Subject: loopback tester for 12-fibre MPO ports

Hello,

Our technicians check 40G and 100G multimode transceivers in running racks. We need an MPO fibre loopback tester: a small plug that sends each transmitter's light back into a receiver of the same port, position 1 to 12, 2 to 11 and so on, over OM3 fibre. We expect to sell 100,000 a year.

It is pushed in by hand, with up to 50 N, and pulled out with two fingers, without tools. Drawing back the release sleeve should take 10 N at most, and it must return by itself. A snagged tester may get a straight tug of 50 N. Neighbouring ports leave 22 mm of width and 10 mm of height; the rack door leaves 70 mm of length. It hangs on the port's latches alone, so keep it under 10 g.

No lane may lose more than 1 dB through the loop, over 400 matings. Testers live in tool bags and vans at -40 to 85 °C, so the fibre face must stay clean and safe between jobs.

The port follows IEC 61754-7 and the face IEC 61754-5, female. The port's opening is 8.7 x 5.1 mm, with a slot for a 2.5 mm wide key, 5.64 mm over nose and key. Its latches hook 8 mm behind the plug's tip, over ridges 9.54 mm wide on an 8.44 mm neck. The sleeve may be 12.4 x 7.7 mm outside, and must be 10.85 to 11.05 mm inside over the latches. The face is 6.4 x 2.5 mm, for two 0.7 mm pins 4.6 mm apart and twelve fibres at 0.25 mm. It stands 9 mm before the catch, 8.3 mm when mated, pressed by 7.8 to 11.8 N.

Aim for 6 euros to make. The maker is a plastics moulder with a fibre bench. Its moulds hold a few hundredths of a millimetre at best, and its coiler winds round springs only.

## Design

**What the port fixes, and what is left**

The standards fix the front: nose, key, catch, sleeve envelope and fibre face. My choices are how the light turns round, what presses the face, what returns the sleeve, and how the tail is built. The loads are a 50 N push, a 50 N tug, and the spring forces, which are always there. The hard numbers are optical: the face needs microns, and the maker's moulds hold hundredths.

**Turning the light inside 22 mm**

Six fibres, each with both ends in the same face, make the loop with no joint inside. A moulded light guide or mirror would need a second set of micron alignments, which neither the maker nor the price allows.

Ordinary multimode fibre wants a bend radius of about 30 mm, so a U-turn is 60 mm wide. Even at the full 22 mm, with 1.2 mm walls, the radius cannot pass 9.8 mm. I therefore buy bend-insensitive OM3 fibre, good for 7.5 mm. That lets the case be 20 mm wide, which leaves some air beside the neighbours. The loops are laid out at 8.4 mm.

Nested loops would cost the inmost fibre 5 x 0.25 = 1.25 mm of radius and need six cut lengths. Stacked at 0.3 mm pitch, all six share one radius and one length, 130.2 mm within 0.8 mm. Two fins in each rear corner of the case keep them round.

**A ferrule that floats under 9.6 N**

The ferrule sits in the housing with its 7.0 x 3.0 mm shoulder on a bevelled seat, which centres it. Mating pushes it back 0.7 mm.

An oval coil would suit this flat plug, but the coiler winds round ones. A coil of 4.3 mm outside diameter fits the 5.7 mm high housing. With 0.5 mm wire and 7 active coils its rate is 81,500 x 0.5⁴ / (8 x 3.8³ x 7) = 1.66 N/mm. From 13.3 mm free it gives 8.5 N at rest (8.2 mm long), 9.6 N mated (7.5 mm) and 10.6 N at the end of travel (6.9 mm). All three lie inside the band.

A spacer carries the force past the rubber boot to the ferrule. After 1.3 mm it meets the tips of the spring push's arms, before the coil is solid.

**Returning the sleeve in the room beside the housing**

One round coil round the housing would have to clear its 9.54 mm width, and the sleeve is only 7.7 mm high. Two small coils, 1.1 mm in diameter, lie in channels beside the housing instead. Each has 0.18 mm wire and 29 active coils, so its rate is 81,500 x 0.18⁴ / (8 x 0.92³ x 29) = 0.47 N/mm. Together they give 3.0 N at 9.1 mm and 5.5 N at 6.5 mm.

The sleeve covers the catch by 0.4 mm at rest. A stroke of 2.6 mm uncovers the whole 2.2 mm neck behind it. The sleeve is acetal, which slides well on the glass-filled PBT housing.

Between plugged neighbours the tail leaves 1 mm all round in the 22 x 10 mm space, so fingers cannot reach the sleeve in front of it. The sleeve therefore carries a pull tab, 7 mm wide and 0.7 mm thick. It rises behind the sleeve, runs 0.1 mm above the tail and ends in a bead 9 mm behind it. A notch in the spring push's flange lets the tab's root pass as the sleeve is drawn back. At 10 N the root sees about 10 x 0.95 / 0.57 + 10 / 4.9 = 19 MPa, which acetal takes.

**Closing the plug from behind**

The spring push closes the housing, seats all three springs and carries the tail. Two arms snap into windows in the housing. Each is 1 mm thick, 7.0 mm long to its hook, and bends 0.40 mm: 1.5 x 1 x 0.40 / 7.0² = 1.2% strain, about half of the 2.5% at which PBT-GF30 breaks.

Its pilot sits 4.9 mm deep with 0.05 mm of play a side. The channels of the sleeve springs leave only 0.47 mm of housing wall beside the pilot at the rear, so a tight pilot would split the housing. Width and height of pilot and room are each held within ±0.05 mm, which leaves 0 to 0.2 mm of play in all.

**A tail without screws**

A zinc shell is out: its two flat walls alone, about 600 mm² each and 1.2 mm thick, would weigh some 9.5 g of the 10 g allowed. The case is PC-ABS. The price rules out screws and the time to drive them, so the halves snap together.

The seam runs along the middle of the flat faces. Tabs across it can be 6.4 mm long and bend about 1.5 x 1.1 x 0.40 / 5.2² = 2.4%. With a seam round the edge, a tab standing out from it would have at most 2.8 mm, and the same catch would strain it over 8%.

The halves close round a collar on the spring push. Short crush ribs, 0.1 mm tight, take up the play at the collar's corners. Longer ones would wedge the neck open.

**Where hundredths are not enough**

The ferrule's twelve holes are 0.127 mm for 0.125 mm glass, held to ±0.001 mm in diameter. It is moulded in PPS-GF40, with all fourteen hole pins on one slide and their tips seated in a second. That takes a precision tool from a specialist; failing that, the ferrule is bought in.

**What the other tools ask**

At 100,000 a year every plastic piece earns a mould.

- Housing: two cores meet at the ferrule's seat, so the room narrows forward at 0.5° and the mouth widens forward. Side slides form neck, spring beds and windows.
- Sleeve: two cores meet at the back of its spring lugs. Behind it the parting line steps up to the pull tab's underside.
- Spring push: parted along its arms, with one slide for the fibre tunnel.
- Spacer (PBT-GF30): parted across the axis, with pocket and slot along the pull.
- Case halves: two slides each.
- Boot: silicone, pressed over a blade that leaves the fibre slot.
- Dust cap: soft LDPE, parted at its mouth.

Fibre and heat-curing epoxy are bought. The springs are coiled in-house.

**Order of assembly**

1. Thread the fibres through the spring push, then slide spring, spacer and boot over their ends. The ferrule could not pass the 2.2 mm tunnel later.
2. Strip and cleave the ends, slide on the ferrule and seat the boot.
3. Fill the ferrule's window with epoxy, draw it through to the face, cure and polish.
4. Slide the sleeve on to the housing from the rear and drop in its two springs.
5. Push the ferrule group in, under the pull tab, until the arms snap.
6. Lay loops and collar in one case half, and press on the other.
7. Measure face and loss, and fit the cap.

**Check against the brief**

- Loop 1-12, 2-11 and so on, in OM3: met.
- Size: length met, width and height only nominally, since the tail can rock (see below). 69 x 20 x 8.8 mm with the pull tab, in a space of 70 x 22 x 10 mm. The cap, which comes off before the plug goes in, makes it 70.9 mm long and 9.0 mm high.
- Mass: met, at about 5.4 g. The case is half of it: roughly 2.4 cm³ x 1.1 g/cm³.
- Port fit: nominally met. Nose 8.44 x 4.94 mm, key 2.5 mm wide and 5.64 mm overall, catch 8 mm behind the tip. Face 6.4 x 2.5 mm, with 0.7 mm pin holes 4.6 mm apart and twelve fibres at 0.25 mm. The sleeve, 12.4 x 7.7 mm, sits right at its outside limit, so its tolerance may only run inwards.
- Sleeve over the latches: 10.93 to 10.98 mm behind its lead-in, so nominally met. A channel of 10.87 mm would be only 0.02 mm inside the lower limit, less than the mould's scatter. The extra 0.06 mm costs 0.03 mm of wall a side. The tool must be trimmed to first samples, and the limits checked against the standard before steel is cut.
- Face position and force: met. 9.0 mm free, 8.3 mm mated, 9.6 N. A usual spring scatter of 10% makes that 8.6 to 10.6 N, inside 7.8 to 11.8 N.
- Sleeve pull: the springs ask 5.5 N at most and still push with 3.0 N at rest. Friction, and the pull that rides the latches off the ridges, are to be tested.
- Out with two fingers: to be tested. Between plugged neighbours the sleeve is drawn by its pull tab, which takes 0.1 + 0.7 = 0.8 mm of the 1 mm above the tail and offers 9 mm to grip behind it. Whether that is hold enough is to be tested, and so is the pull it needs: it acts 4.45 mm off the axis, which adds friction.
- Push of 50 N: met on paper. On the sleeve's four stops, with its springs' 3 N, it is 53 / (4 x 1.3 x 0.25) = 41 MPa, below acetal's yield of about 65 MPa. A push on the case passes from the spring push's flange to the housing's rear end, over about 24 mm², which makes 2 MPa.
- Tug of 50 N: not yet met at the pull tab, elsewhere to be tested. With the springs the hooks carry 63 N. Each arm sees about 10 MPa of tension and 47 MPa of bending (31 N x 0.75 mm / 0.5 mm³). On the pull tab the same tug makes 50 x 0.95 / 0.57 + 50 / 4.9 = 94 MPa at the root, above acetal's yield of about 65 MPa, so the tab may stay bent. Fully yielded, the root carries about 65 x 7 x 0.7² / 4 = 56 N mm against 50 x 0.95 = 48 N mm, which leaves little before it tears. The root must therefore be made wider or thicker before release.
- Loss of 1 dB: to be tested. The ferrule is toleranced for 0.35 dB, and light passes the face twice. Whether PPS-GF40 holds a micron is the main open point; a silica-filled grade is the fallback.
- 400 matings, and -40 to 85 °C: to be tested.
- Clean face: the cap covers it and keeps 1 mm clear. Whether it stays on in a tool bag is to be tested.
- 100,000 a year: the moulded pieces suit it; bench time for the fibres is still to be planned.
- 6 euros: not costed. Pieces, moulds and bench time must be added up before release. Snaps, round springs and a single fibre length serve it.

Weak spots that stay open:

- A sideways knock on the tail has a 36 mm lever to the housing. I estimate that the arms reach their strength at about 15 N across the flat, still to be tested. The brief names no such load, so the buyer is to be asked for one.
- The tail can rock about 1.2° on the pilot's nominal play (0.1 mm over 4.9 mm), and twice that at the limits of tolerance. Over 36 mm the nominal play alone makes 0.7 mm, and the pull tab has only 0.2 mm above it, so it may rub on a neighbour. The pilot needs more length, and light crush ribs above and below it, clear of the thin side walls.
- The loops' least radius when mated is estimated at 7.9 mm. It depends on the fibre's cut length, and is to be tested. Only 0.4 mm above the fibre's limit, it calls for a tolerance on that length, still to be worked out.
- The pull tab stands 9 mm out behind the tail, where the hand pushes the plug in. Pushed on its end, it bows at 9.87 x 2,700 x 0.2 / (4 x 9²) = 16 N at most, so the push must go on the tail, beside or below the tab, and the label must say so.

design.py (build123d, millimetres) builds the pieces and their assembly, and ends with product, the parts list, where each made piece names the folder of its shop programs. Its other words: bodies: what moves as one, the first standing still; joins: how the copies of a body hold; joints: a tree, each at 0 in the pose drawn; flexible: thin and springy; stops: copies that meet at the end of a range; springs: their two ends; order: each copy with the way it comes from, and how far; show: about six seconds of the product at work; beside: lies by the product; bends: pressed aside as the other moves; in_place: wound, tied or threaded where it sits; yearly: how many are made in a year; spec: the ratings, loads, sizes and flows of such a product; tools: tool points with their payload; tolerances: datums, sizes and fits that matter, by piece.

FILE: design.py
"""MPO fibre loopback, 12 fibres, female. The plug's axis is x in every piece but the springs, where it is z."""
from functools import cache
from math import cos, radians, sin, sqrt, tan

from build123d import *


LENGTH, WIDTH = 60, 20  # without the pull tab
DRAFT = 0.5
PLAY = 0.1  # a side, between mouldings
CORNER_R = 0.3

# Ferrule: MT, IEC 61754-5
MT_L, MT_W, MT_H = 8, 6.4, 2.5
SHOULDER_L, SHOULDER_W, SHOULDER_H = 2, 6.5, 3
RIB_L, RIB_W, RIB_SLOPE = 0.4, 7, 0.2
PIN_D, PIN_PITCH = 0.7, 4.6
PIN_FIT_L, PIN_REAR_D, PIN_LEAD = 2, 0.72, 0.1  # the pin holes are chamfered and close at the face, and widen behind it
FIBRES, FIBRE_PITCH = 12, 0.25
CAVITY_W, CAVITY_H, CAVITY_R = 3.4, 1.4, 0.25
CAVITY_L = 2.3
CHAMBER_W, CHAMBER_END, CHAMBER_ROOF, CHAMBER_FLOOR = 3.1, 5.5, 0.4, -0.25
GROOVE_X, GROOVE_D = 3.3, 0.18
FINE_D, FINE_L, FUNNEL_L = 0.127, 0.6, 0.9  # fibre holes in the face
WINDOW_X, WINDOW_L, WINDOW_W, WINDOW_BEVEL = 2.95, 1.7, 2.7, 0.18
WINDOW_CUT_L, WINDOW_NOSE_W = 0.45, 1.1
MARK_D, MARK_DEPTH, MARK_XS, MARK_Y = 1.05, 0.08, (3, 7.2), 2.3
DOTS, DOT_D, DOT_DEPTH, DOT_X, DOT_Y, DOT_PITCH = 3, 0.55, 0.1, 1, 2.05, 1.45

# Boot and spacer
BOOT_OUT, BOOT_SLOT_W, BOOT_SLOT_H, BOOT_GRIP = 1.4, 3.05, 0.4, 0.05  # a light push fit, in which the slot stays open
SPACER_L, SPACER_NECK_L, SPACER_NECK_W, SPACER_RELIEF = 2.6, 1.1, 4.4, 1
SPIGOT_D, SPIGOT_L, LIP_W = 3.2, 0.8, 2.2
SLOT_W, SLOT_H = 3.2, 1.1

# Housing: nose, key and catch of the MPO plug, IEC 61754-7
NOSE_W, NOSE_H = 8.44, 4.94
NOSE_CHAMFER, TIP_CHAMFER, BODY_W = 0.6, 0.15, 9.54
KEY_W, KEY_H, KEY_L, KEY_LEAD = 2.5, 0.7, 7, 0.4  # on the underside
CATCH_BACK, FERRULE_OUT = 8, 1
RIDGE_L, RIDGE_RAMP, CATCH_RAMP, LATCH_H = 0.8, 1.2, 0.4, 3  # catch ridges as wide as the body, over a neck as wide as the nose
HOUSING_L, BODY_L, BODY_H, BODY_R = 22.7, 14.1, 5.7, 0.8
ROOM_W, ROOM_H, STEP_BEVEL = RIB_W + 2 * PLAY, SHOULDER_H + 2 * PLAY, 0.25
SNAP_X, SNAP_L, SNAP_H = 11.9, 2, 2.4  # windows for the spring push's hooks
STOP_YS, STOP_L, STOP_W, STOP_H = (-1.7, 1.7), 1, 1.3, 0.35  # the sleeve's forward stops
FLOAT, MATED = 1.3, 0.7  # the ferrule's travel to its stop, and in a port

# Sleeve: 12.4 x 7.7, IEC 61754-7
SLEEVE_L, SLEEVE_W, SLEEVE_H, SLEEVE_CROWN, SLEEVE_R = 12.7, 12.4, 7.7, 0.7, 0.5
STROKE = 2.6
PANEL_X, PANEL_L, PANEL_DEPTH = 1.8, 7, 0.1
ARROW_X, ARROW_L, ARROW_W = 3.3, 1.9, 2.2
GRIPS, GRIP_X, GRIP_PITCH, GRIP_R, GRIP_DEPTH = 4, 2.3, 2.1, 1.3, 0.15
LUG_X, LUG_L = 9.3, 0.8  # seats of the sleeve springs
CHANNEL_W, CHANNEL_LEAD = 10.93, 0.2  # over the port's latches; its draft opens it to 10.98, and the standard takes 10.85 to 11.05
PULL_OUT, PULL_W, PULL_T = 9, 7, 0.7  # pull tab, which ends behind the case
PULL_BEAD_L, PULL_BEAD_H = 1.2, 0.8

# Spring push
FLANGE_L, FLANGE_W, FLANGE_H, FLANGE_CHAMFER = 1.5, 11.2, 7.6, 1.2
SEAT_X, PILOT_LEAD, TUNNEL_D = 6.6, 0.3, 2.2
PILOT_PLAY = 0.05  # a side, in the housing; the sizes of pilot and room may each stray by as much, so it is never tight
PEG_IN = 0.2  # how far the pegs reach into the sleeve at rest
ARM_T, ARM_H, ARM_RELIEF = 1, 3, 0.25
HOOK, HOOK_H, HOOK_LAND = 0.45, SNAP_H - 2 * PLAY, 0.3
STEM_W, STEM_H, COLLAR_L, COLLAR_W, COLLAR_H = 5.6, 3.4, 1.8, 7.8, 5.2

# Case
CASE_L, CASE_STRAIGHT, CASE_NECK_X, CASE_R, CASE_EDGE_R, NECK_CHAMFER = 34.6, 16.3, 32.7, 3.5, 0.4, 1.4
CASE_H, WALL, NOTCH_DRAFT = 8, 1.2, 3
LABEL_X, LABEL_L, LABEL_W, LABEL_DEPTH = 5, 6.8, 10.4, 0.15
TAB_XS, TAB_W, TAB_T, TAB_L, TAB_GAP = (8.4, 23), 3, 1.1, 6.4, 0.04  # snap tabs on both walls
TOOTH_L, TOOTH_W, TOOTH_H, TOOTH_LAND = 1.2, 2.6, 0.4, 0.3
GUIDE_W = 1  # ribs beside the tabs, which key the halves lengthwise
CRUSH_R, CRUSH, CRUSH_Y, CRUSH_Z, CRUSH_LEAD = 0.3, 0.1, 3.5, 2.25, 1  # short crush ribs, which grip the collar's corners
FIN_XS, FIN_T = (2.9, 5.2), 1.1  # fins in the rear corners keep the loop round

# Dust cap
CAP_WALL, CAP_DEPTH, CAP_LEDGE, CAP_ROOM_L = 0.9, 5.5, 0.7, 2
CAP_RIB_W, CAP_RIB_LEAD, CAP_GRIP = 0.8, 1, 0.15

# Springs
SPRING_D, SPRING_WIRE, SPRING_COILS, SPRING_FREE = 4.3, 0.5, 7, 13.3  # 9.6 N mated; round where the usual one is oval
RETURN_D, RETURN_WIRE, RETURN_COILS, RETURN_FREE = 1.1, 0.18, 29, 12.3  # together 3 N at rest, 5.5 N pulled back

# Fibres: OM3, 50/125
GLASS_D, COAT_D = 0.125, 0.24
GATHER_L, LOOP_LEVELS, LOOP_PITCH = 8, (2, 4, 6, 1, 3, 5), 0.3  # neighbours in the row pass over and under each other
LOOP_X, LOOP_R, SPLAY_R, SPLAY = 9.8, 8.4, 20, 25  # each fibre is 130.2 long, within 0.8; its own spring lays it on walls and fins, at R7.5 or more

# Places along the plug
AXIS_Z = CASE_H / 2
FERRULE_X = LENGTH - MT_L
HOUSING_X = LENGTH - FERRULE_OUT - HOUSING_L
SLEEVE_X = CASE_L + FLANGE_L + STROKE
SPACER_X = FERRULE_X - SPACER_L
SPRING_X = CASE_L + SEAT_X
SPRING_L = SPACER_X - SPRING_X
RETURN_X, RETURN_Y, RETURN_L = SLEEVE_X + PEG_IN, (NOSE_W + RETURN_D) / 2 + PLAY, LUG_X - PEG_IN
STOP_X = SLEEVE_X + LUG_X - HOUSING_X
NECK_X = STOP_X + LUG_L
STEP_X = FERRULE_X + SHOULDER_L - PLAY - HOUSING_X
STEM_L = WALL + PLAY
TAB_Z = CASE_H / 2 - WALL - TAB_GAP
BARE_AT = (LENGTH + 15, 0, SHOULDER_H / 2)
CAP_AT = (LENGTH - 8, WIDTH, NOSE_H / 2 + KEY_H + PLAY + CAP_WALL + (CAP_DEPTH + CAP_WALL) * tan(radians(DRAFT)))

FROM_REAR = (Align.MIN, Align.CENTER, Align.CENTER)


def across(x):
    """The sketch plane across the plug at x."""
    return Plane.YZ.offset(x)


def both_sides(half):
    """An outline from its points on +y."""
    return [*((x, -y) for x, y in half), *half[::-1]]


def bore(steps):
    """A round hole along x, from its (x, diameter) steps."""
    with BuildPart() as hole:
        with BuildSketch():
            Polygon((steps[0][0], 0), (steps[-1][0], 0), *[(x, d / 2) for x, d in steps[::-1]], align=None)
        revolve(axis=Axis.X)
    return hole.part


@cache
def glue_room():
    """The ferrule's window and the chamber under it."""
    front, side = WINDOW_X + WINDOW_L, WINDOW_W / 2
    with BuildPart() as room:
        with BuildSketch(Plane.XY.offset(MT_H / 2 - WINDOW_BEVEL)) as window:
            Polygon(*both_sides([(WINDOW_X, side), (front - WINDOW_CUT_L, side), (front, WINDOW_NOSE_W / 2)]), align=None)
        extrude(amount=CHAMBER_ROOF + WINDOW_BEVEL - MT_H / 2)
        extrude(window.sketch, WINDOW_BEVEL, taper=-45)
        for floor, end in ((CHAMBER_FLOOR, GROOVE_X), (0, CHAMBER_END)):
            with Locations((CAVITY_L, 0, floor)):
                Box(end - CAVITY_L, CHAMBER_W, CHAMBER_ROOF - floor, align=(Align.MIN, Align.CENTER, Align.MIN))
    return room.part


def fibre_hole():
    """Groove, guide bore, funnel and fine hole."""
    return bore([(GROOVE_X, GROOVE_D), (MT_L - FINE_L - FUNNEL_L, GROOVE_D), (MT_L - FINE_L, FINE_D), (MT_L, FINE_D)])


def make_ferrule():
    pin_hole = bore([(0, PIN_REAR_D), (MT_L - PIN_FIT_L, PIN_D), (MT_L - PIN_LEAD, PIN_D), (MT_L, PIN_D + 2 * PIN_LEAD)])
    room, hole, rib_x, side = glue_room(), fibre_hole(), SHOULDER_L - RIB_L, SHOULDER_W / 2
    with BuildPart() as ferrule:
        Box(MT_L, MT_W, MT_H, align=FROM_REAR)
        with BuildSketch():  # shoulder, with its side ribs
            Polygon(*both_sides([(0, side), (rib_x - RIB_SLOPE, side), (rib_x, RIB_W / 2), (SHOULDER_L, RIB_W / 2)]), align=None)
        extrude(amount=SHOULDER_H / 2, both=True)
        with BuildSketch(across(0)):  # cavity for the boot
            RectangleRounded(CAVITY_W, CAVITY_H, CAVITY_R)
        extrude(amount=CAVITY_L, mode=Mode.SUBTRACT)
        add(room, mode=Mode.SUBTRACT)
        with GridLocations(0, PIN_PITCH, 1, 2):
            add(pin_hole, mode=Mode.SUBTRACT)
        with GridLocations(0, FIBRE_PITCH, 1, FIBRES):
            add(hole, mode=Mode.SUBTRACT)
        with Locations(*[(x, y, MT_H / 2) for x in MARK_XS for y in (-MARK_Y, MARK_Y)]):  # ejector marks
            Hole(MARK_D / 2, MARK_DEPTH)
        with Locations(*[(DOT_X, DOT_Y - k * DOT_PITCH, SHOULDER_H / 2) for k in range(DOTS)]):
            Hole(DOT_D / 2, DOT_DEPTH)
    return ferrule.part


@cache
def make_fibre(position):
    """Leads from this position of the ferrule, round the case, to the one opposite; x = 0 at the ferrule's rear.
    In the spring the row gathers into a bundle, clear of the coils; in the case all six loops lie above each other at one radius."""
    y, inmost, angle = ((FIBRES + 1) / 2 - position) * FIBRE_PITCH, FIBRE_PITCH / 2, radians(SPLAY)
    z, centre, stripped = (LOOP_LEVELS[position - 1] - (len(LOOP_LEVELS) + 1) / 2) * LOOP_PITCH, LOOP_X - FERRULE_X, GROOVE_X - PLAY
    row, bundle, back = Vector(-BOOT_OUT, y), Vector(-BOOT_OUT - GATHER_L, inmost, z), (-1, 0, 0)
    meet = Vector(centre + LOOP_R * sin(angle), LOOP_R * cos(angle), z)
    rise = meet.Y - inmost - SPLAY_R * (1 - cos(angle))
    splayed = meet + Vector(rise / tan(angle), -rise)
    straight = Vector(splayed.X + SPLAY_R * sin(angle), inmost, z)
    with BuildPart() as fibre:
        with BuildLine() as path:
            Line((stripped, y), row)
            halfway = TangentArc(row, (row + bundle) / 2, tangent=back)
            TangentArc(halfway @ 1, bundle, tangent=halfway % 1)
            Line(bundle, straight)
            TangentArc(straight, splayed, tangent=back)
            Line(splayed, meet)
            TangentArc(meet, (centre - LOOP_R, 0, z), tangent=meet - splayed)
        with BuildSketch(across(stripped)), Locations((y, 0)):
            Circle(COAT_D / 2)
        sweep(path=path.wire())
        with BuildSketch(across(stripped)), Locations((y, 0)):
            Circle(GLASS_D / 2)
        extrude(amount=MT_L - stripped)
        mirror(about=Plane.XZ)
    return fibre.part


def make_epoxy():
    """Fills the window and, round the glass, all twelve holes up to the polished face."""
    room, hole, fibres = glue_room(), fibre_hole(), [make_fibre(k + 1) for k in range(FIBRES // 2)]
    with BuildPart() as epoxy:
        add(room)
        with GridLocations(0, FIBRE_PITCH, 1, FIBRES):
            add(hole)
        add(fibres, mode=Mode.SUBTRACT)
    return epoxy.part


def make_boot():
    with BuildPart() as boot:
        with BuildSketch(across(0)):
            RectangleRounded(CAVITY_W + BOOT_GRIP, CAVITY_H + BOOT_GRIP, CAVITY_R)
            RectangleRounded(BOOT_SLOT_W, BOOT_SLOT_H, COAT_D / 2, mode=Mode.SUBTRACT)
        extrude(amount=BOOT_OUT + CAVITY_L)
    return boot.part


def make_spacer():
    with BuildPart() as spacer:
        with BuildSketch() as plan:  # the front corners clear the ferrule's gates
            with Locations((SPACER_NECK_L, 0)):
                Rectangle(SPACER_L - SPACER_NECK_L, RIB_W, align=(Align.MIN, Align.CENTER))
            chamfer(plan.vertices().group_by(Axis.X)[-1], SPACER_RELIEF)
        extrude(amount=SHOULDER_H / 2, both=True)
        Box(SPACER_NECK_L, SPACER_NECK_W, SHOULDER_H, align=FROM_REAR)  # the spring's seat, between the snap arms
        with BuildSketch(across(0)):  # two lips, which centre the spring
            Circle(SPIGOT_D / 2)
            Rectangle(LIP_W, SHOULDER_H, mode=Mode.INTERSECT)
        extrude(amount=-SPIGOT_L)
        with BuildSketch(across(SPACER_L)):  # pocket for the boot
            RectangleRounded(CAVITY_W, CAVITY_H, CAVITY_R)
        extrude(amount=-BOOT_OUT - PLAY, mode=Mode.SUBTRACT)
        with BuildSketch(across(0)):
            RectangleRounded(SLOT_W, SLOT_H, CAVITY_R)
        extrude(amount=SPACER_L, both=True, mode=Mode.SUBTRACT)
    return spacer.part


def make_spring(d, wire, length):
    with BuildPart() as spring:
        with BuildSketch():
            Circle(d / 2)
            Circle(d / 2 - wire, mode=Mode.SUBTRACT)
        extrude(amount=length)
    return spring.part


def push_tunnel():
    """The fibres' way through the spring push."""
    with BuildPart() as tunnel:
        with BuildSketch(across(SEAT_X + SPIGOT_L)):
            Circle(TUNNEL_D / 2)
        extrude(amount=-SEAT_X - SPIGOT_L - STEM_L - COLLAR_L, taper=-DRAFT)
    return tunnel.part


def make_spring_push():
    tunnel, catch, tip = push_tunnel(), HOUSING_X + SNAP_X - CASE_L, SPACER_X + SPACER_NECK_L - FLOAT - CASE_L
    outer, inner, root = ROOM_W / 2, ROOM_W / 2 - ARM_T, SEAT_X - PILOT_LEAD
    wider = 2 * ((HOUSING_X + STEP_X - CASE_L - SEAT_X) * tan(radians(DRAFT)) - PILOT_PLAY)
    with BuildPart() as push:
        with BuildSketch(across(SEAT_X)):  # pilot, a slip fit in the taper of the housing's room
            RectangleRounded(ROOM_W + wider, ROOM_H + wider, CORNER_R + PLAY - PILOT_PLAY)
        extrude(amount=FLANGE_L - SEAT_X, taper=-DRAFT)
        chamfer(push.faces().sort_by(Axis.X)[-1].edges(), PILOT_LEAD)
        with BuildSketch(across(0)) as flange:
            Rectangle(FLANGE_W, FLANGE_H)
            chamfer(flange.vertices(), FLANGE_CHAMFER)
        extrude(amount=FLANGE_L)
        with Locations((0, 0, SLEEVE_H / 2 - PULL_T - PLAY)):  # notch for the root of the sleeve's pull tab
            Box(FLANGE_L, PULL_W + 2 * PLAY, FLANGE_H, align=(Align.MIN, Align.CENTER, Align.MIN), mode=Mode.SUBTRACT)
        with BuildSketch(across(FLANGE_L)), GridLocations(2 * RETURN_Y, 0, 2, 1):  # pegs behind the sleeve springs
            Circle(RETURN_D / 2)
        extrude(amount=STROKE + PEG_IN)
        with BuildSketch(across(root)):  # spigot for the spring
            Circle(SPIGOT_D / 2)
        extrude(amount=PILOT_LEAD + SPIGOT_L)
        with BuildSketch() as arm:  # snap arms; their tips clear the spring as they bend, and stop the spacer
            Polygon((root, 0), (SEAT_X, 0), (SEAT_X, inner), (catch, inner), (tip, inner + ARM_RELIEF), (tip, outer), (root, outer), align=None)
            fillet(arm.vertices().sort_by_distance((SEAT_X, inner))[0], CORNER_R)
            mirror(about=Plane.XZ)
        extrude(amount=ARM_H / 2, both=True)
        with BuildSketch():  # hooks
            Polygon((catch, outer), (tip, outer), (catch + HOOK_LAND, outer + HOOK), (catch, outer + HOOK), align=None)
            mirror(about=Plane.XZ)
        extrude(amount=HOOK_H / 2, both=True)
        with BuildSketch(across(0)):  # stem and collar, round which the case closes
            RectangleRounded(STEM_W, STEM_H, CORNER_R)
        extrude(amount=-STEM_L)
        with BuildSketch(across(-STEM_L)):
            RectangleRounded(COLLAR_W, COLLAR_H, CORNER_R)
        extrude(amount=-COLLAR_L)
        add(tunnel, mode=Mode.SUBTRACT)
    return push.part


def housing_room():
    """The room for ferrule, spacer and spring. Its bevelled end leads the ferrule in, and is the seat of its shoulder."""
    spring_end = SPACER_X + PLAY - HOUSING_X
    with BuildPart() as room:
        Box(STEP_X, ROOM_W, ROOM_H, align=FROM_REAR)
        draft(room.faces().filter_by(Axis.X, reverse=True), across(STEP_X), DRAFT)
        extrude(room.faces().sort_by(Axis.X)[-1], STEP_BEVEL, taper=45)
        with BuildSketch(across(spring_end)):
            Circle(SPRING_D / 2 + PLAY)
        extrude(amount=-spring_end, taper=-DRAFT)
    return room.part


def make_housing():
    room, catch, floor = housing_room(), HOUSING_L - CATCH_BACK + CATCH_RAMP / 2, NOSE_W / 2
    key_tip, under, mouth = HOUSING_L - TIP_CHAMFER, -NOSE_H / 2, STEP_X + STEP_BEVEL
    with BuildPart() as housing:
        ridge = catch + RIDGE_L
        for x, width in ((BODY_L, BODY_W), (ridge, BODY_W), (ridge + RIDGE_RAMP, NOSE_W), (HOUSING_L, NOSE_W)):  # ridge, ramp and nose
            with BuildSketch(across(x)) as nose:
                Rectangle(width, NOSE_H)
                chamfer(nose.vertices(), NOSE_CHAMFER)
        loft(ruled=True)
        chamfer(housing.faces().sort_by(Axis.X)[-1].edges(), TIP_CHAMFER)
        with BuildSketch(across(0)):
            RectangleRounded(BODY_W, BODY_H, BODY_R)
        extrude(amount=BODY_L)
        with BuildSketch(Plane.XZ):  # key
            Polygon((HOUSING_L - KEY_L, under - KEY_H), (key_tip - KEY_LEAD, under - KEY_H), (key_tip, under - KEY_H + KEY_LEAD),
                    (key_tip, under), (HOUSING_L - KEY_L, under), align=None)
        extrude(amount=KEY_W / 2, both=True)
        with Locations(*[(STOP_X, y, 0) for y in STOP_YS]):  # stops
            Box(STOP_L, STOP_W, BODY_H + 2 * STOP_H, align=FROM_REAR)
        with BuildSketch():  # neck, into which the port's latches drop
            Polygon((NECK_X, floor), (catch - CATCH_RAMP, floor), (catch, BODY_W / 2), (NECK_X, BODY_W / 2), align=None)
            mirror(about=Plane.XZ)
        extrude(amount=LATCH_H / 2, both=True, mode=Mode.SUBTRACT)
        with BuildSketch(across(0)), GridLocations(2 * RETURN_Y, 0, 2, 1):  # beds of the sleeve's lugs and springs, open to the rear
            Circle(RETURN_D / 2 + PLAY)
        extrude(amount=NECK_X, mode=Mode.SUBTRACT)
        with Locations((SNAP_X, 0, 0)):
            Box(SNAP_L, BODY_W, SNAP_H, align=FROM_REAR, mode=Mode.SUBTRACT)
        add(room, mode=Mode.SUBTRACT)
        with BuildSketch(across(mouth)):  # mouth, in which the ferrule floats
            Rectangle(ROOM_W - 2 * STEP_BEVEL, ROOM_H - 2 * STEP_BEVEL)
        extrude(amount=HOUSING_L - mouth, taper=-DRAFT, mode=Mode.SUBTRACT)
    return housing.part

def sleeve_bores():
    """The sleeve's bore: behind its lugs with channels for the springs, before them with channels for stops and latches."""
    with BuildPart() as rear:
        with BuildSketch(across(LUG_X)) as guide:
            RectangleRounded(BODY_W + 2 * PLAY, BODY_H + 2 * PLAY, BODY_R + PLAY)
        extrude(amount=-LUG_X, taper=-DRAFT)
        with BuildSketch(across(LUG_X)):
            SlotOverall(2 * RETURN_Y + RETURN_D + PLAY, RETURN_D + 2 * PLAY)
        extrude(amount=-LUG_X, taper=-DRAFT)
    with BuildPart() as front:
        extrude(guide.sketch, SLEEVE_L - LUG_X, taper=-DRAFT)
        with BuildSketch(across(LUG_X)), GridLocations(2 * RETURN_Y, 0, 2, 1):  # the lugs cover the springs' whole ends
            Circle(RETURN_D / 2)
        extrude(amount=LUG_L, mode=Mode.SUBTRACT)
        with BuildSketch(across(LUG_X)), Locations(*[(y, 0) for y in STOP_YS]):
            Rectangle(STOP_W + 3 * PLAY, BODY_H + 2 * (STOP_H + PLAY))
        extrude(amount=SLEEVE_L - LUG_X, taper=-DRAFT)
        with BuildSketch(across(LUG_X + LUG_L)):
            Rectangle(CHANNEL_W, LATCH_H)
        extrude(amount=SLEEVE_L - LUG_X - LUG_L, taper=-DRAFT)
        with BuildSketch(across(SLEEVE_L - CHANNEL_LEAD)):  # lead-in for the latches
            Rectangle(CHANNEL_W, LATCH_H)
        extrude(amount=CHANNEL_LEAD, taper=-45)
    return [rear.part, front.part]

def make_sleeve():
    flank_r = (SLEEVE_H**2 / 4 + SLEEVE_CROWN**2) / (2 * SLEEVE_CROWN)
    flank_ys, bores = (flank_r - SLEEVE_W / 2, SLEEVE_W / 2 - flank_r), sleeve_bores()
    under, risen, end = CASE_H / 2 + PLAY, PLAY - FLANGE_L, -SLEEVE_X - PULL_OUT
    rise = under + PULL_T - SLEEVE_H / 2
    with BuildPart() as sleeve:
        with BuildSketch(across(0)) as outline:
            Rectangle(2 * SLEEVE_W, SLEEVE_H)
            for y in flank_ys:
                with Locations((y, 0)):
                    Circle(flank_r, mode=Mode.INTERSECT)
            fillet([v for v in outline.vertices() if abs(v.Y) > PLAY], SLEEVE_R)
        extrude(amount=SLEEVE_L)
        for y in flank_ys:  # finger grooves follow the crowned flanks
            with Locations(*[Location((GRIP_X + k * GRIP_PITCH, y, 0), (0, 90, 0)) for k in range(GRIPS)]):
                Torus(flank_r + GRIP_R - GRIP_DEPTH, GRIP_R, mode=Mode.SUBTRACT)
        for face in (Plane.XY, Plane.XY.rotated((180, 0, 0))):  # sunk panels, with the arrow left standing
            with BuildSketch(face.offset(SLEEVE_H / 2)):
                with Locations((PANEL_X + PANEL_L / 2, 0)):
                    Rectangle(PANEL_L, SLEEVE_W)
                Polygon((ARROW_X, 0), (ARROW_X + ARROW_L, -ARROW_W / 2), (ARROW_X + ARROW_L, ARROW_W / 2), align=None, mode=Mode.SUBTRACT)
            extrude(amount=-PANEL_DEPTH, mode=Mode.SUBTRACT)
        add(bores, mode=Mode.SUBTRACT)
        with BuildSketch(Plane.XZ):  # pull tab: it rises behind the sleeve, runs over the case and ends in a bead
            Polygon((0, under - rise), (risen + rise, under - rise), (risen, under), (end + PULL_BEAD_L, under),
                    (end + PULL_BEAD_L, under - PULL_BEAD_H), (end, under - PULL_BEAD_H), (end, under + PULL_T),
                    (-rise, under + PULL_T), (0, SLEEVE_H / 2), align=None)
        extrude(amount=PULL_W / 2, both=True)
    return sleeve.part


def case_form(inset):
    """The solid form of a case half, less inset all round, drafted away from the seam."""
    slope, side, neck = tan(radians(DRAFT)), WIDTH / 2 - inset, FLANGE_W / 2 - inset
    shift = inset * (WIDTH - FLANGE_W) / 4 / (CASE_NECK_X - CASE_STRAIGHT)
    with BuildPart() as form:
        with BuildSketch() as plan:
            Polygon((inset, 0), (CASE_L - inset, 0), (CASE_L - inset - neck * slope, neck), (CASE_NECK_X - shift, neck),
                    (CASE_STRAIGHT - shift, side), (inset + side * slope, side), align=None)
            fillet(plan.vertices().group_by(Axis.Y)[-1], CASE_R - inset)
        extrude(amount=CASE_H / 2, both=True)
        with BuildSketch(Plane.XZ):
            Rectangle(3 * CASE_L, CASE_H - 2 * inset)
        extrude(amount=-WIDTH, taper=DRAFT, mode=Mode.INTERSECT)
        rim = form.edges().filter_by(lambda e: abs(e.center().Z) > PLAY and e.center().Y > PLAY)
        fillet(rim.filter_by_position(Axis.X, 0, CASE_NECK_X - WALL), CASE_EDGE_R)
    return form.part


def stem_notch():
    with BuildPart() as notch:
        with BuildSketch(Plane.XZ), Locations((CASE_L - WALL / 2, 0)):
            Rectangle(2 * WALL, STEM_H + 4 * PLAY)
        extrude(amount=-STEM_W / 2 - PLAY, taper=NOTCH_DRAFT)
    return notch.part


def crush_ribs():
    """Two above and below the collar, and two before it, which draw the case against the flange."""
    front, sunk = CASE_L - STEM_L, CRUSH_R - CRUSH
    places = [(x, side * z) for x, z in ((front - COLLAR_L / 2, COLLAR_H / 2 + sunk), (front + sunk, CRUSH_Z)) for side in (-1, 1)]
    with BuildPart() as ribs:
        with BuildSketch(Plane.XZ.offset(-CRUSH_Y)) as section, Locations(*places):
            Circle(CRUSH_R)
        extrude(amount=CRUSH_Y + WALL / 2 - FLANGE_W / 2)
        extrude(section.sketch, CRUSH_LEAD, taper=12)
    return ribs.part


def case_shell(rib_xs, rib_w):
    """What both case halves share, on +y of the seam, with ribs inside both flat walls."""
    outside, inside, notch, grip = case_form(0), case_form(WALL), stem_notch(), crush_ribs()
    with BuildPart() as room:
        add(inside)
        with BuildSketch(Plane.XZ), Locations(*[(x, z) for x in rib_xs for z in (-TAB_Z, TAB_Z)]):
            Rectangle(rib_w, 2 * TAB_T)
        extrude(amount=-WIDTH / 2, taper=-DRAFT, mode=Mode.SUBTRACT)
        with BuildSketch():  # fins, whose tips lie on the circle that touches the rear and side walls
            for x in FIN_XS:
                tip = sqrt((WIDTH / 2 - WALL + FIN_T / 2) ** 2 - (WIDTH / 2 - x) ** 2)
                SlotCenterPoint((x, WIDTH / 2), (x, tip), FIN_T)
        extrude(amount=CASE_H / 2, both=True, mode=Mode.SUBTRACT)
        add(grip, mode=Mode.SUBTRACT)
    with BuildPart() as shell:
        add(outside)
        add([room.part, notch], mode=Mode.SUBTRACT)
        with BuildSketch(across(CASE_NECK_X)), Locations((FLANGE_W / 2, -CASE_H / 2), (FLANGE_W / 2, CASE_H / 2)):
            RegularPolygon(NECK_CHAMFER, 4)
        extrude(amount=CASE_L - CASE_NECK_X, mode=Mode.SUBTRACT)
        with Locations(*[(LABEL_X, 0, z) for z in (-CASE_H / 2, CASE_H / 2)]):  # label recesses
            Box(LABEL_L, LABEL_W, 2 * LABEL_DEPTH, align=FROM_REAR, mode=Mode.SUBTRACT)
    return shell.part


def make_hooked_half():
    shell, catch, root, crest = case_shell(TAB_XS, TAB_W), TOOTH_L - TAB_L, TAB_Z - PLAY, TAB_Z + TOOTH_H
    with BuildPart() as half:
        add(shell)
        with BuildSketch(Plane.XZ), Locations(*[(x, side * (TAB_Z - TAB_T / 2)) for x in TAB_XS for side in (-1, 1)]):
            Rectangle(TAB_W, TAB_T)
        extrude(amount=TAB_L, taper=DRAFT)
        with BuildSketch(*[across(x) for x in TAB_XS]):  # teeth
            Polygon((-TAB_L, root), (catch, root), (catch, crest), (catch - TOOTH_LAND, crest), align=None)
            mirror(about=Plane.XZ)
        extrude(amount=TOOTH_W / 2, both=True)
    return half.part


def catch_pockets():
    """For each pair of teeth, a window in one wall in line with a blind pocket in the other."""
    with BuildPart() as pockets:
        with BuildSketch(Plane.XY.offset(-TAB_Z - TOOTH_H)), Locations(*[(x, TAB_L - TOOTH_L / 2) for x in TAB_XS]):
            Rectangle(TAB_W, TOOTH_L + 2 * PLAY)
        extrude(amount=3 * CASE_H)
    return pockets.part


def make_slotted_half():
    """Turned about x in the product, so that its windows lie underneath."""
    beside = (TAB_W + GUIDE_W) / 2 + PLAY
    shell, pockets = case_shell([x + side * beside for x in TAB_XS for side in (-1, 1)], GUIDE_W), catch_pockets()
    with BuildPart() as half:
        add(shell)
        add(pockets, mode=Mode.SUBTRACT)
    return half.part


def cap_form(wall):
    """The dust cap's room, plus wall all round. It takes the key either way up; its ledge meets the housing's tip and keeps the face clear."""
    over = 2 * (PLAY + wall)
    with BuildPart() as form:
        with BuildSketch(across(CAP_DEPTH + wall)):
            RectangleRounded(NOSE_W + over, NOSE_H + over, CORNER_R + wall)
            RectangleRounded(KEY_W + 2 * PLAY + over, NOSE_H + 2 * KEY_H + over, PLAY + wall)
        extrude(amount=-CAP_DEPTH - wall, taper=-DRAFT)
        with BuildSketch(across(CAP_DEPTH + wall)):
            RectangleRounded(NOSE_W - 2 * CAP_LEDGE + over, NOSE_H - 2 * CAP_LEDGE + over, CORNER_R + wall)
        extrude(amount=CAP_ROOM_L, taper=DRAFT)
    return form.part


def make_dust_cap():
    outside, room, crest, foot = cap_form(CAP_WALL), cap_form(0), NOSE_W / 2 - CAP_GRIP, NOSE_W / 2 + 2 * PLAY
    with BuildPart() as cap:
        add(outside)
        add(room, mode=Mode.SUBTRACT)
        with BuildSketch():  # ribs, which grip the nose's flanks
            Polygon((0, foot), (CAP_RIB_LEAD, crest), (CAP_DEPTH, crest), (CAP_DEPTH, foot), align=None)
            mirror(about=Plane.XZ)
        extrude(amount=CAP_RIB_W / 2, both=True)
    return cap.part


def pilot_fit(piece_x, end_x, play):
    """The tolerances of the pilot, or of its room: width and height at its middle, each from the face opposite."""
    middle = (HOUSING_X + SPRING_X) / 2
    wider = (HOUSING_X + STEP_X - middle) * tan(radians(DRAFT)) - play
    x, y, z = middle - piece_x, ROOM_W / 2 + wider, ROOM_H / 2 + wider
    return {"datums": [[end_x, ROOM_W / 2, ROOM_H * 3 / 4], [x, y * 3 / 4, -z], [x, -y, z / 2]],
            "features": [{"at": at, "place": PILOT_PLAY} for at in ([x, y * 3 / 4, z], [x, y, z / 2])]}


def on_axis(x, y=0, turn=(0, 0, 0)):
    return Location((x, y, AXIS_Z), turn)


if __name__ == "__main__":
    ferrule = make_ferrule()
    sleeve_spring = make_spring(RETURN_D, RETURN_WIRE, RETURN_L)
    over, along = (180, 0, 0), (0, 90, 0)
    tip = on_axis(FERRULE_X, turn=over)  # the window faces the key
    assembly = Compound(children=[
        on_axis(HOUSING_X) * make_housing(),  # Housing-1
        on_axis(SLEEVE_X) * make_sleeve(),  # Sleeve-1
        *[on_axis(RETURN_X, y, along) * sleeve_spring for y in (-RETURN_Y, RETURN_Y)],  # Sleeve spring
        tip * ferrule,  # Ferrule-1
        tip * make_epoxy(),  # Epoxy-1
        tip * make_fibre(1),  # Fibre A-1
        tip * make_fibre(2),  # Fibre B-1
        tip * make_fibre(3),  # Fibre C-1
        tip * make_fibre(4),  # Fibre D-1
        tip * make_fibre(5),  # Fibre E-1
        tip * make_fibre(6),  # Fibre F-1
        on_axis(FERRULE_X - BOOT_OUT) * make_boot(),  # Boot-1
        on_axis(SPACER_X) * make_spacer(),  # Spacer-1
        on_axis(SPRING_X, turn=along) * make_spring(SPRING_D, SPRING_WIRE, SPRING_L),  # Ferrule spring-1
        on_axis(CASE_L) * make_spring_push(),  # Spring push-1
        on_axis(0) * make_hooked_half(),  # Hooked case half-1
        on_axis(0, turn=over) * make_slotted_half(),  # Slotted case half-1
        Location(CAP_AT) * make_dust_cap(),  # Dust cap-1
        Location(BARE_AT) * ferrule,  # Ferrule-2
    ])

LOOPS = [f"Fibre {letter}" for letter in "ABCDEF"]
LOOP_COPIES = [f"{name}-1" for name in LOOPS]
HALVES = ["Hooked case half-1", "Slotted case half-1"]

product = {
    "name": "MPO fibre loopback tester",
    "yearly": 100000,
    "pieces": {
        "Housing": {"folder": "housing", "material": "PBT-GF30", "finish": "#3c3c3e plastic"},
        "Sleeve": {"folder": "sleeve", "material": "acetal (POM)", "finish": "#5cc8e6 plastic"},
        "Sleeve spring": {"folder": "sleeve_spring", "material": "spring steel", "finish": "steel"},
        "Ferrule": {"folder": "ferrule", "material": "PPS-GF40", "finish": "#454545 plastic"},
        "Epoxy": {"bought": "heat-curing optical epoxy", "material": "epoxy resin", "finish": "#b9822b plastic", "grams": 0.01},
        **{name: {"bought": "OM3 50/125 bend-insensitive optical fibre", "material": "glass fibre", "finish": "#7fd4e0 plastic",
                  "flexible": True, "grams": 0.01} for name in LOOPS},
        "Boot": {"folder": "boot", "material": "silicone", "finish": "black rubber"},
        "Spacer": {"folder": "spacer", "material": "PBT-GF30", "finish": "#3c3c3e plastic"},
        "Ferrule spring": {"folder": "ferrule_spring", "material": "spring steel", "finish": "steel"},
        "Spring push": {"folder": "spring_push", "material": "PBT-GF30", "finish": "#333335 plastic"},
        "Hooked case half": {"folder": "case_hooked", "material": "PC-ABS", "finish": "#38383a plastic"},
        "Slotted case half": {"folder": "case_slotted", "material": "PC-ABS", "finish": "#38383a plastic"},
        "Dust cap": {"folder": "dust_cap", "material": "LDPE", "finish": "black plastic"},
    },
    "bodies": {
        "plug": ["Housing-1", "Spring push-1", *HALVES],
        "sleeve": ["Sleeve-1"],
        "ferrule": ["Ferrule-1", "Epoxy-1", "Boot-1", "Spacer-1", *LOOP_COPIES],  # only the fibres' ends move with it, and the loop flexes
    },
    "joins": [
        ["Spring push-1", "Housing-1", "snap"],
        [*HALVES, "snap"],
        *[[half, "Spring push-1", "press"] for half in HALVES],
        ["Boot-1", "Ferrule-1", "press"],
        ["Spacer-1", "Boot-1", "press"],  # the boot only carries it; the spring holds it on the ferrule
        ["Epoxy-1", "Ferrule-1", "glue"],
        *[[fibre, "Epoxy-1", "glue"] for fibre in LOOP_COPIES],
    ],
    "joints": [
        {"name": "release", "type": "slide", "on": "plug", "moves": "sleeve", "at": [SLEEVE_X, 0, AXIS_Z], "axis": [-1, 0, 0], "range": [0, STROKE]},
        {"name": "float", "type": "slide", "on": "plug", "moves": "ferrule", "at": [FERRULE_X, 0, AXIS_Z], "axis": [-1, 0, 0], "range": [0, FLOAT]},
    ],
    "stops": [
        {"joint": "release", "at": 0, "between": ["Sleeve-1", "Housing-1"]},
        {"joint": "release", "at": STROKE, "between": ["Sleeve-1", "Spring push-1"]},
        {"joint": "float", "at": 0, "between": ["Ferrule-1", "Housing-1"]},
        {"joint": "float", "at": FLOAT, "between": ["Spacer-1", "Spring push-1"]},
    ],
    "bends": [[fibre, half] for fibre in LOOP_COPIES for half in HALVES],  # the loop lies in the case's rear, and its legs bow as the ferrule floats
    "springs": [
        {"copy": "Ferrule spring-1", "from": ["plug", [SPRING_X, 0, AXIS_Z]], "to": ["ferrule", [SPACER_X, 0, AXIS_Z]]},
        *[{"copy": f"Sleeve spring-{n}", "from": ["plug", [RETURN_X, y, AXIS_Z]], "to": ["sleeve", [RETURN_X + RETURN_L, y, AXIS_Z]]}
          for n, y in ((1, -RETURN_Y), (2, RETURN_Y))],
    ],
    "order": [
        {"put": ["Housing-1"]},
        {"put": ["Sleeve-1"], "from": [-1, 0, 0], "travel": 20},
        {"put": ["Sleeve spring-1", "Sleeve spring-2"], "from": [-1, 0, 0], "travel": 12},
        {"group": "core", "steps": [
            {"put": ["Spring push-1"]},
            *[{"put": [fibre], "in_place": "threaded"} for fibre in LOOP_COPIES],
            {"put": ["Ferrule spring-1"], "from": [1, 0, 0], "travel": 20},  # spring, spacer and boot slide over the coated ends
            {"put": ["Spacer-1"], "from": [1, 0, 0], "travel": 15},
            {"put": ["Boot-1"], "from": [1, 0, 0], "travel": 12},
            {"put": ["Ferrule-1"], "from": [1, 0, 0], "travel": 10},  # over the ends, now stripped and cleaved
            {"put": ["Epoxy-1"], "in_place": "poured"},  # it is drawn through to a bead on the face, cured, and polished off with the fibres
        ]},
        {"put": ["@core"], "from": [-1, 0, 0], "travel": 30},
        {"put": ["Hooked case half-1"], "from": [0, 1, 0], "travel": 20},
        {"put": ["Slotted case half-1"], "from": [0, -1, 0], "travel": 20},
        {"put": ["Dust cap-1"], "from": [0, 0, 1], "travel": 10},
        {"put": ["Ferrule-2"], "from": [0, 0, 1], "travel": 5},
    ],
    "beside": ["Dust cap-1", "Ferrule-2"],
    "show": [
        {"move": {"release": STROKE, "float": MATED}, "seconds": 1.2},
        {"move": {"release": 0}, "seconds": 0.5},
        {"move": {"float": MATED}, "seconds": 1.5},
        {"move": {"release": STROKE}, "seconds": 1.2},
        {"move": {"float": 0}, "seconds": 0.8},
        {"move": {"release": 0}, "seconds": 0.8},
    ],
    "spec": {
        "size": [LENGTH + PULL_OUT, WIDTH, None],
        "grams": 5.4,
        "celsius": [-40, 85],  # in storage; in use -20 to 60
        "mates": [["Sleeve-1", "MPO plug"], ["Ferrule-1", "MT ferrule"]],  # sleeve and housing form the plug's face together
        "swap": {"pull": [-1, 0, 0], "grip": "Sleeve-1", "release": "release", "tools": False},
        "loads": [{"joint": "float", "newtons": 11.8}, {"joint": "release", "newtons": 30},
                  {"on": "Sleeve-1", "newtons": 50, "way": [1, 0, 0]},  # both 50 N loads last seconds only
                  {"on": "Hooked case half-1", "newtons": 50, "way": [-1, 0, 0]}],
    },
    "tolerances": {"Housing": pilot_fit(HOUSING_X, 0, 0), "Spring push": pilot_fit(CASE_L, FLANGE_L, PILOT_PLAY),
                   "Ferrule": {  # what a loss of 0.35 dB needs, measured at the face; it takes a precision tool, since a usual mould holds 0.06
        "datums": [[MT_L, 0, MT_H / 4]],
        "features": [*[{"at": [MT_L - PIN_FIT_L / 2, side * PIN_PITCH / 2, 0], "d": PIN_D, "size": [-0.001, 0.001], "position": 0.003} for side in (-1, 1)],
                     *[{"at": [MT_L - FINE_L / 2, (k - (FIBRES - 1) / 2) * FIBRE_PITCH, 0], "d": FINE_D, "size": [-0.001, 0.001], "position": 0.006}
                       for k in range(FIBRES)]],
    }},
}
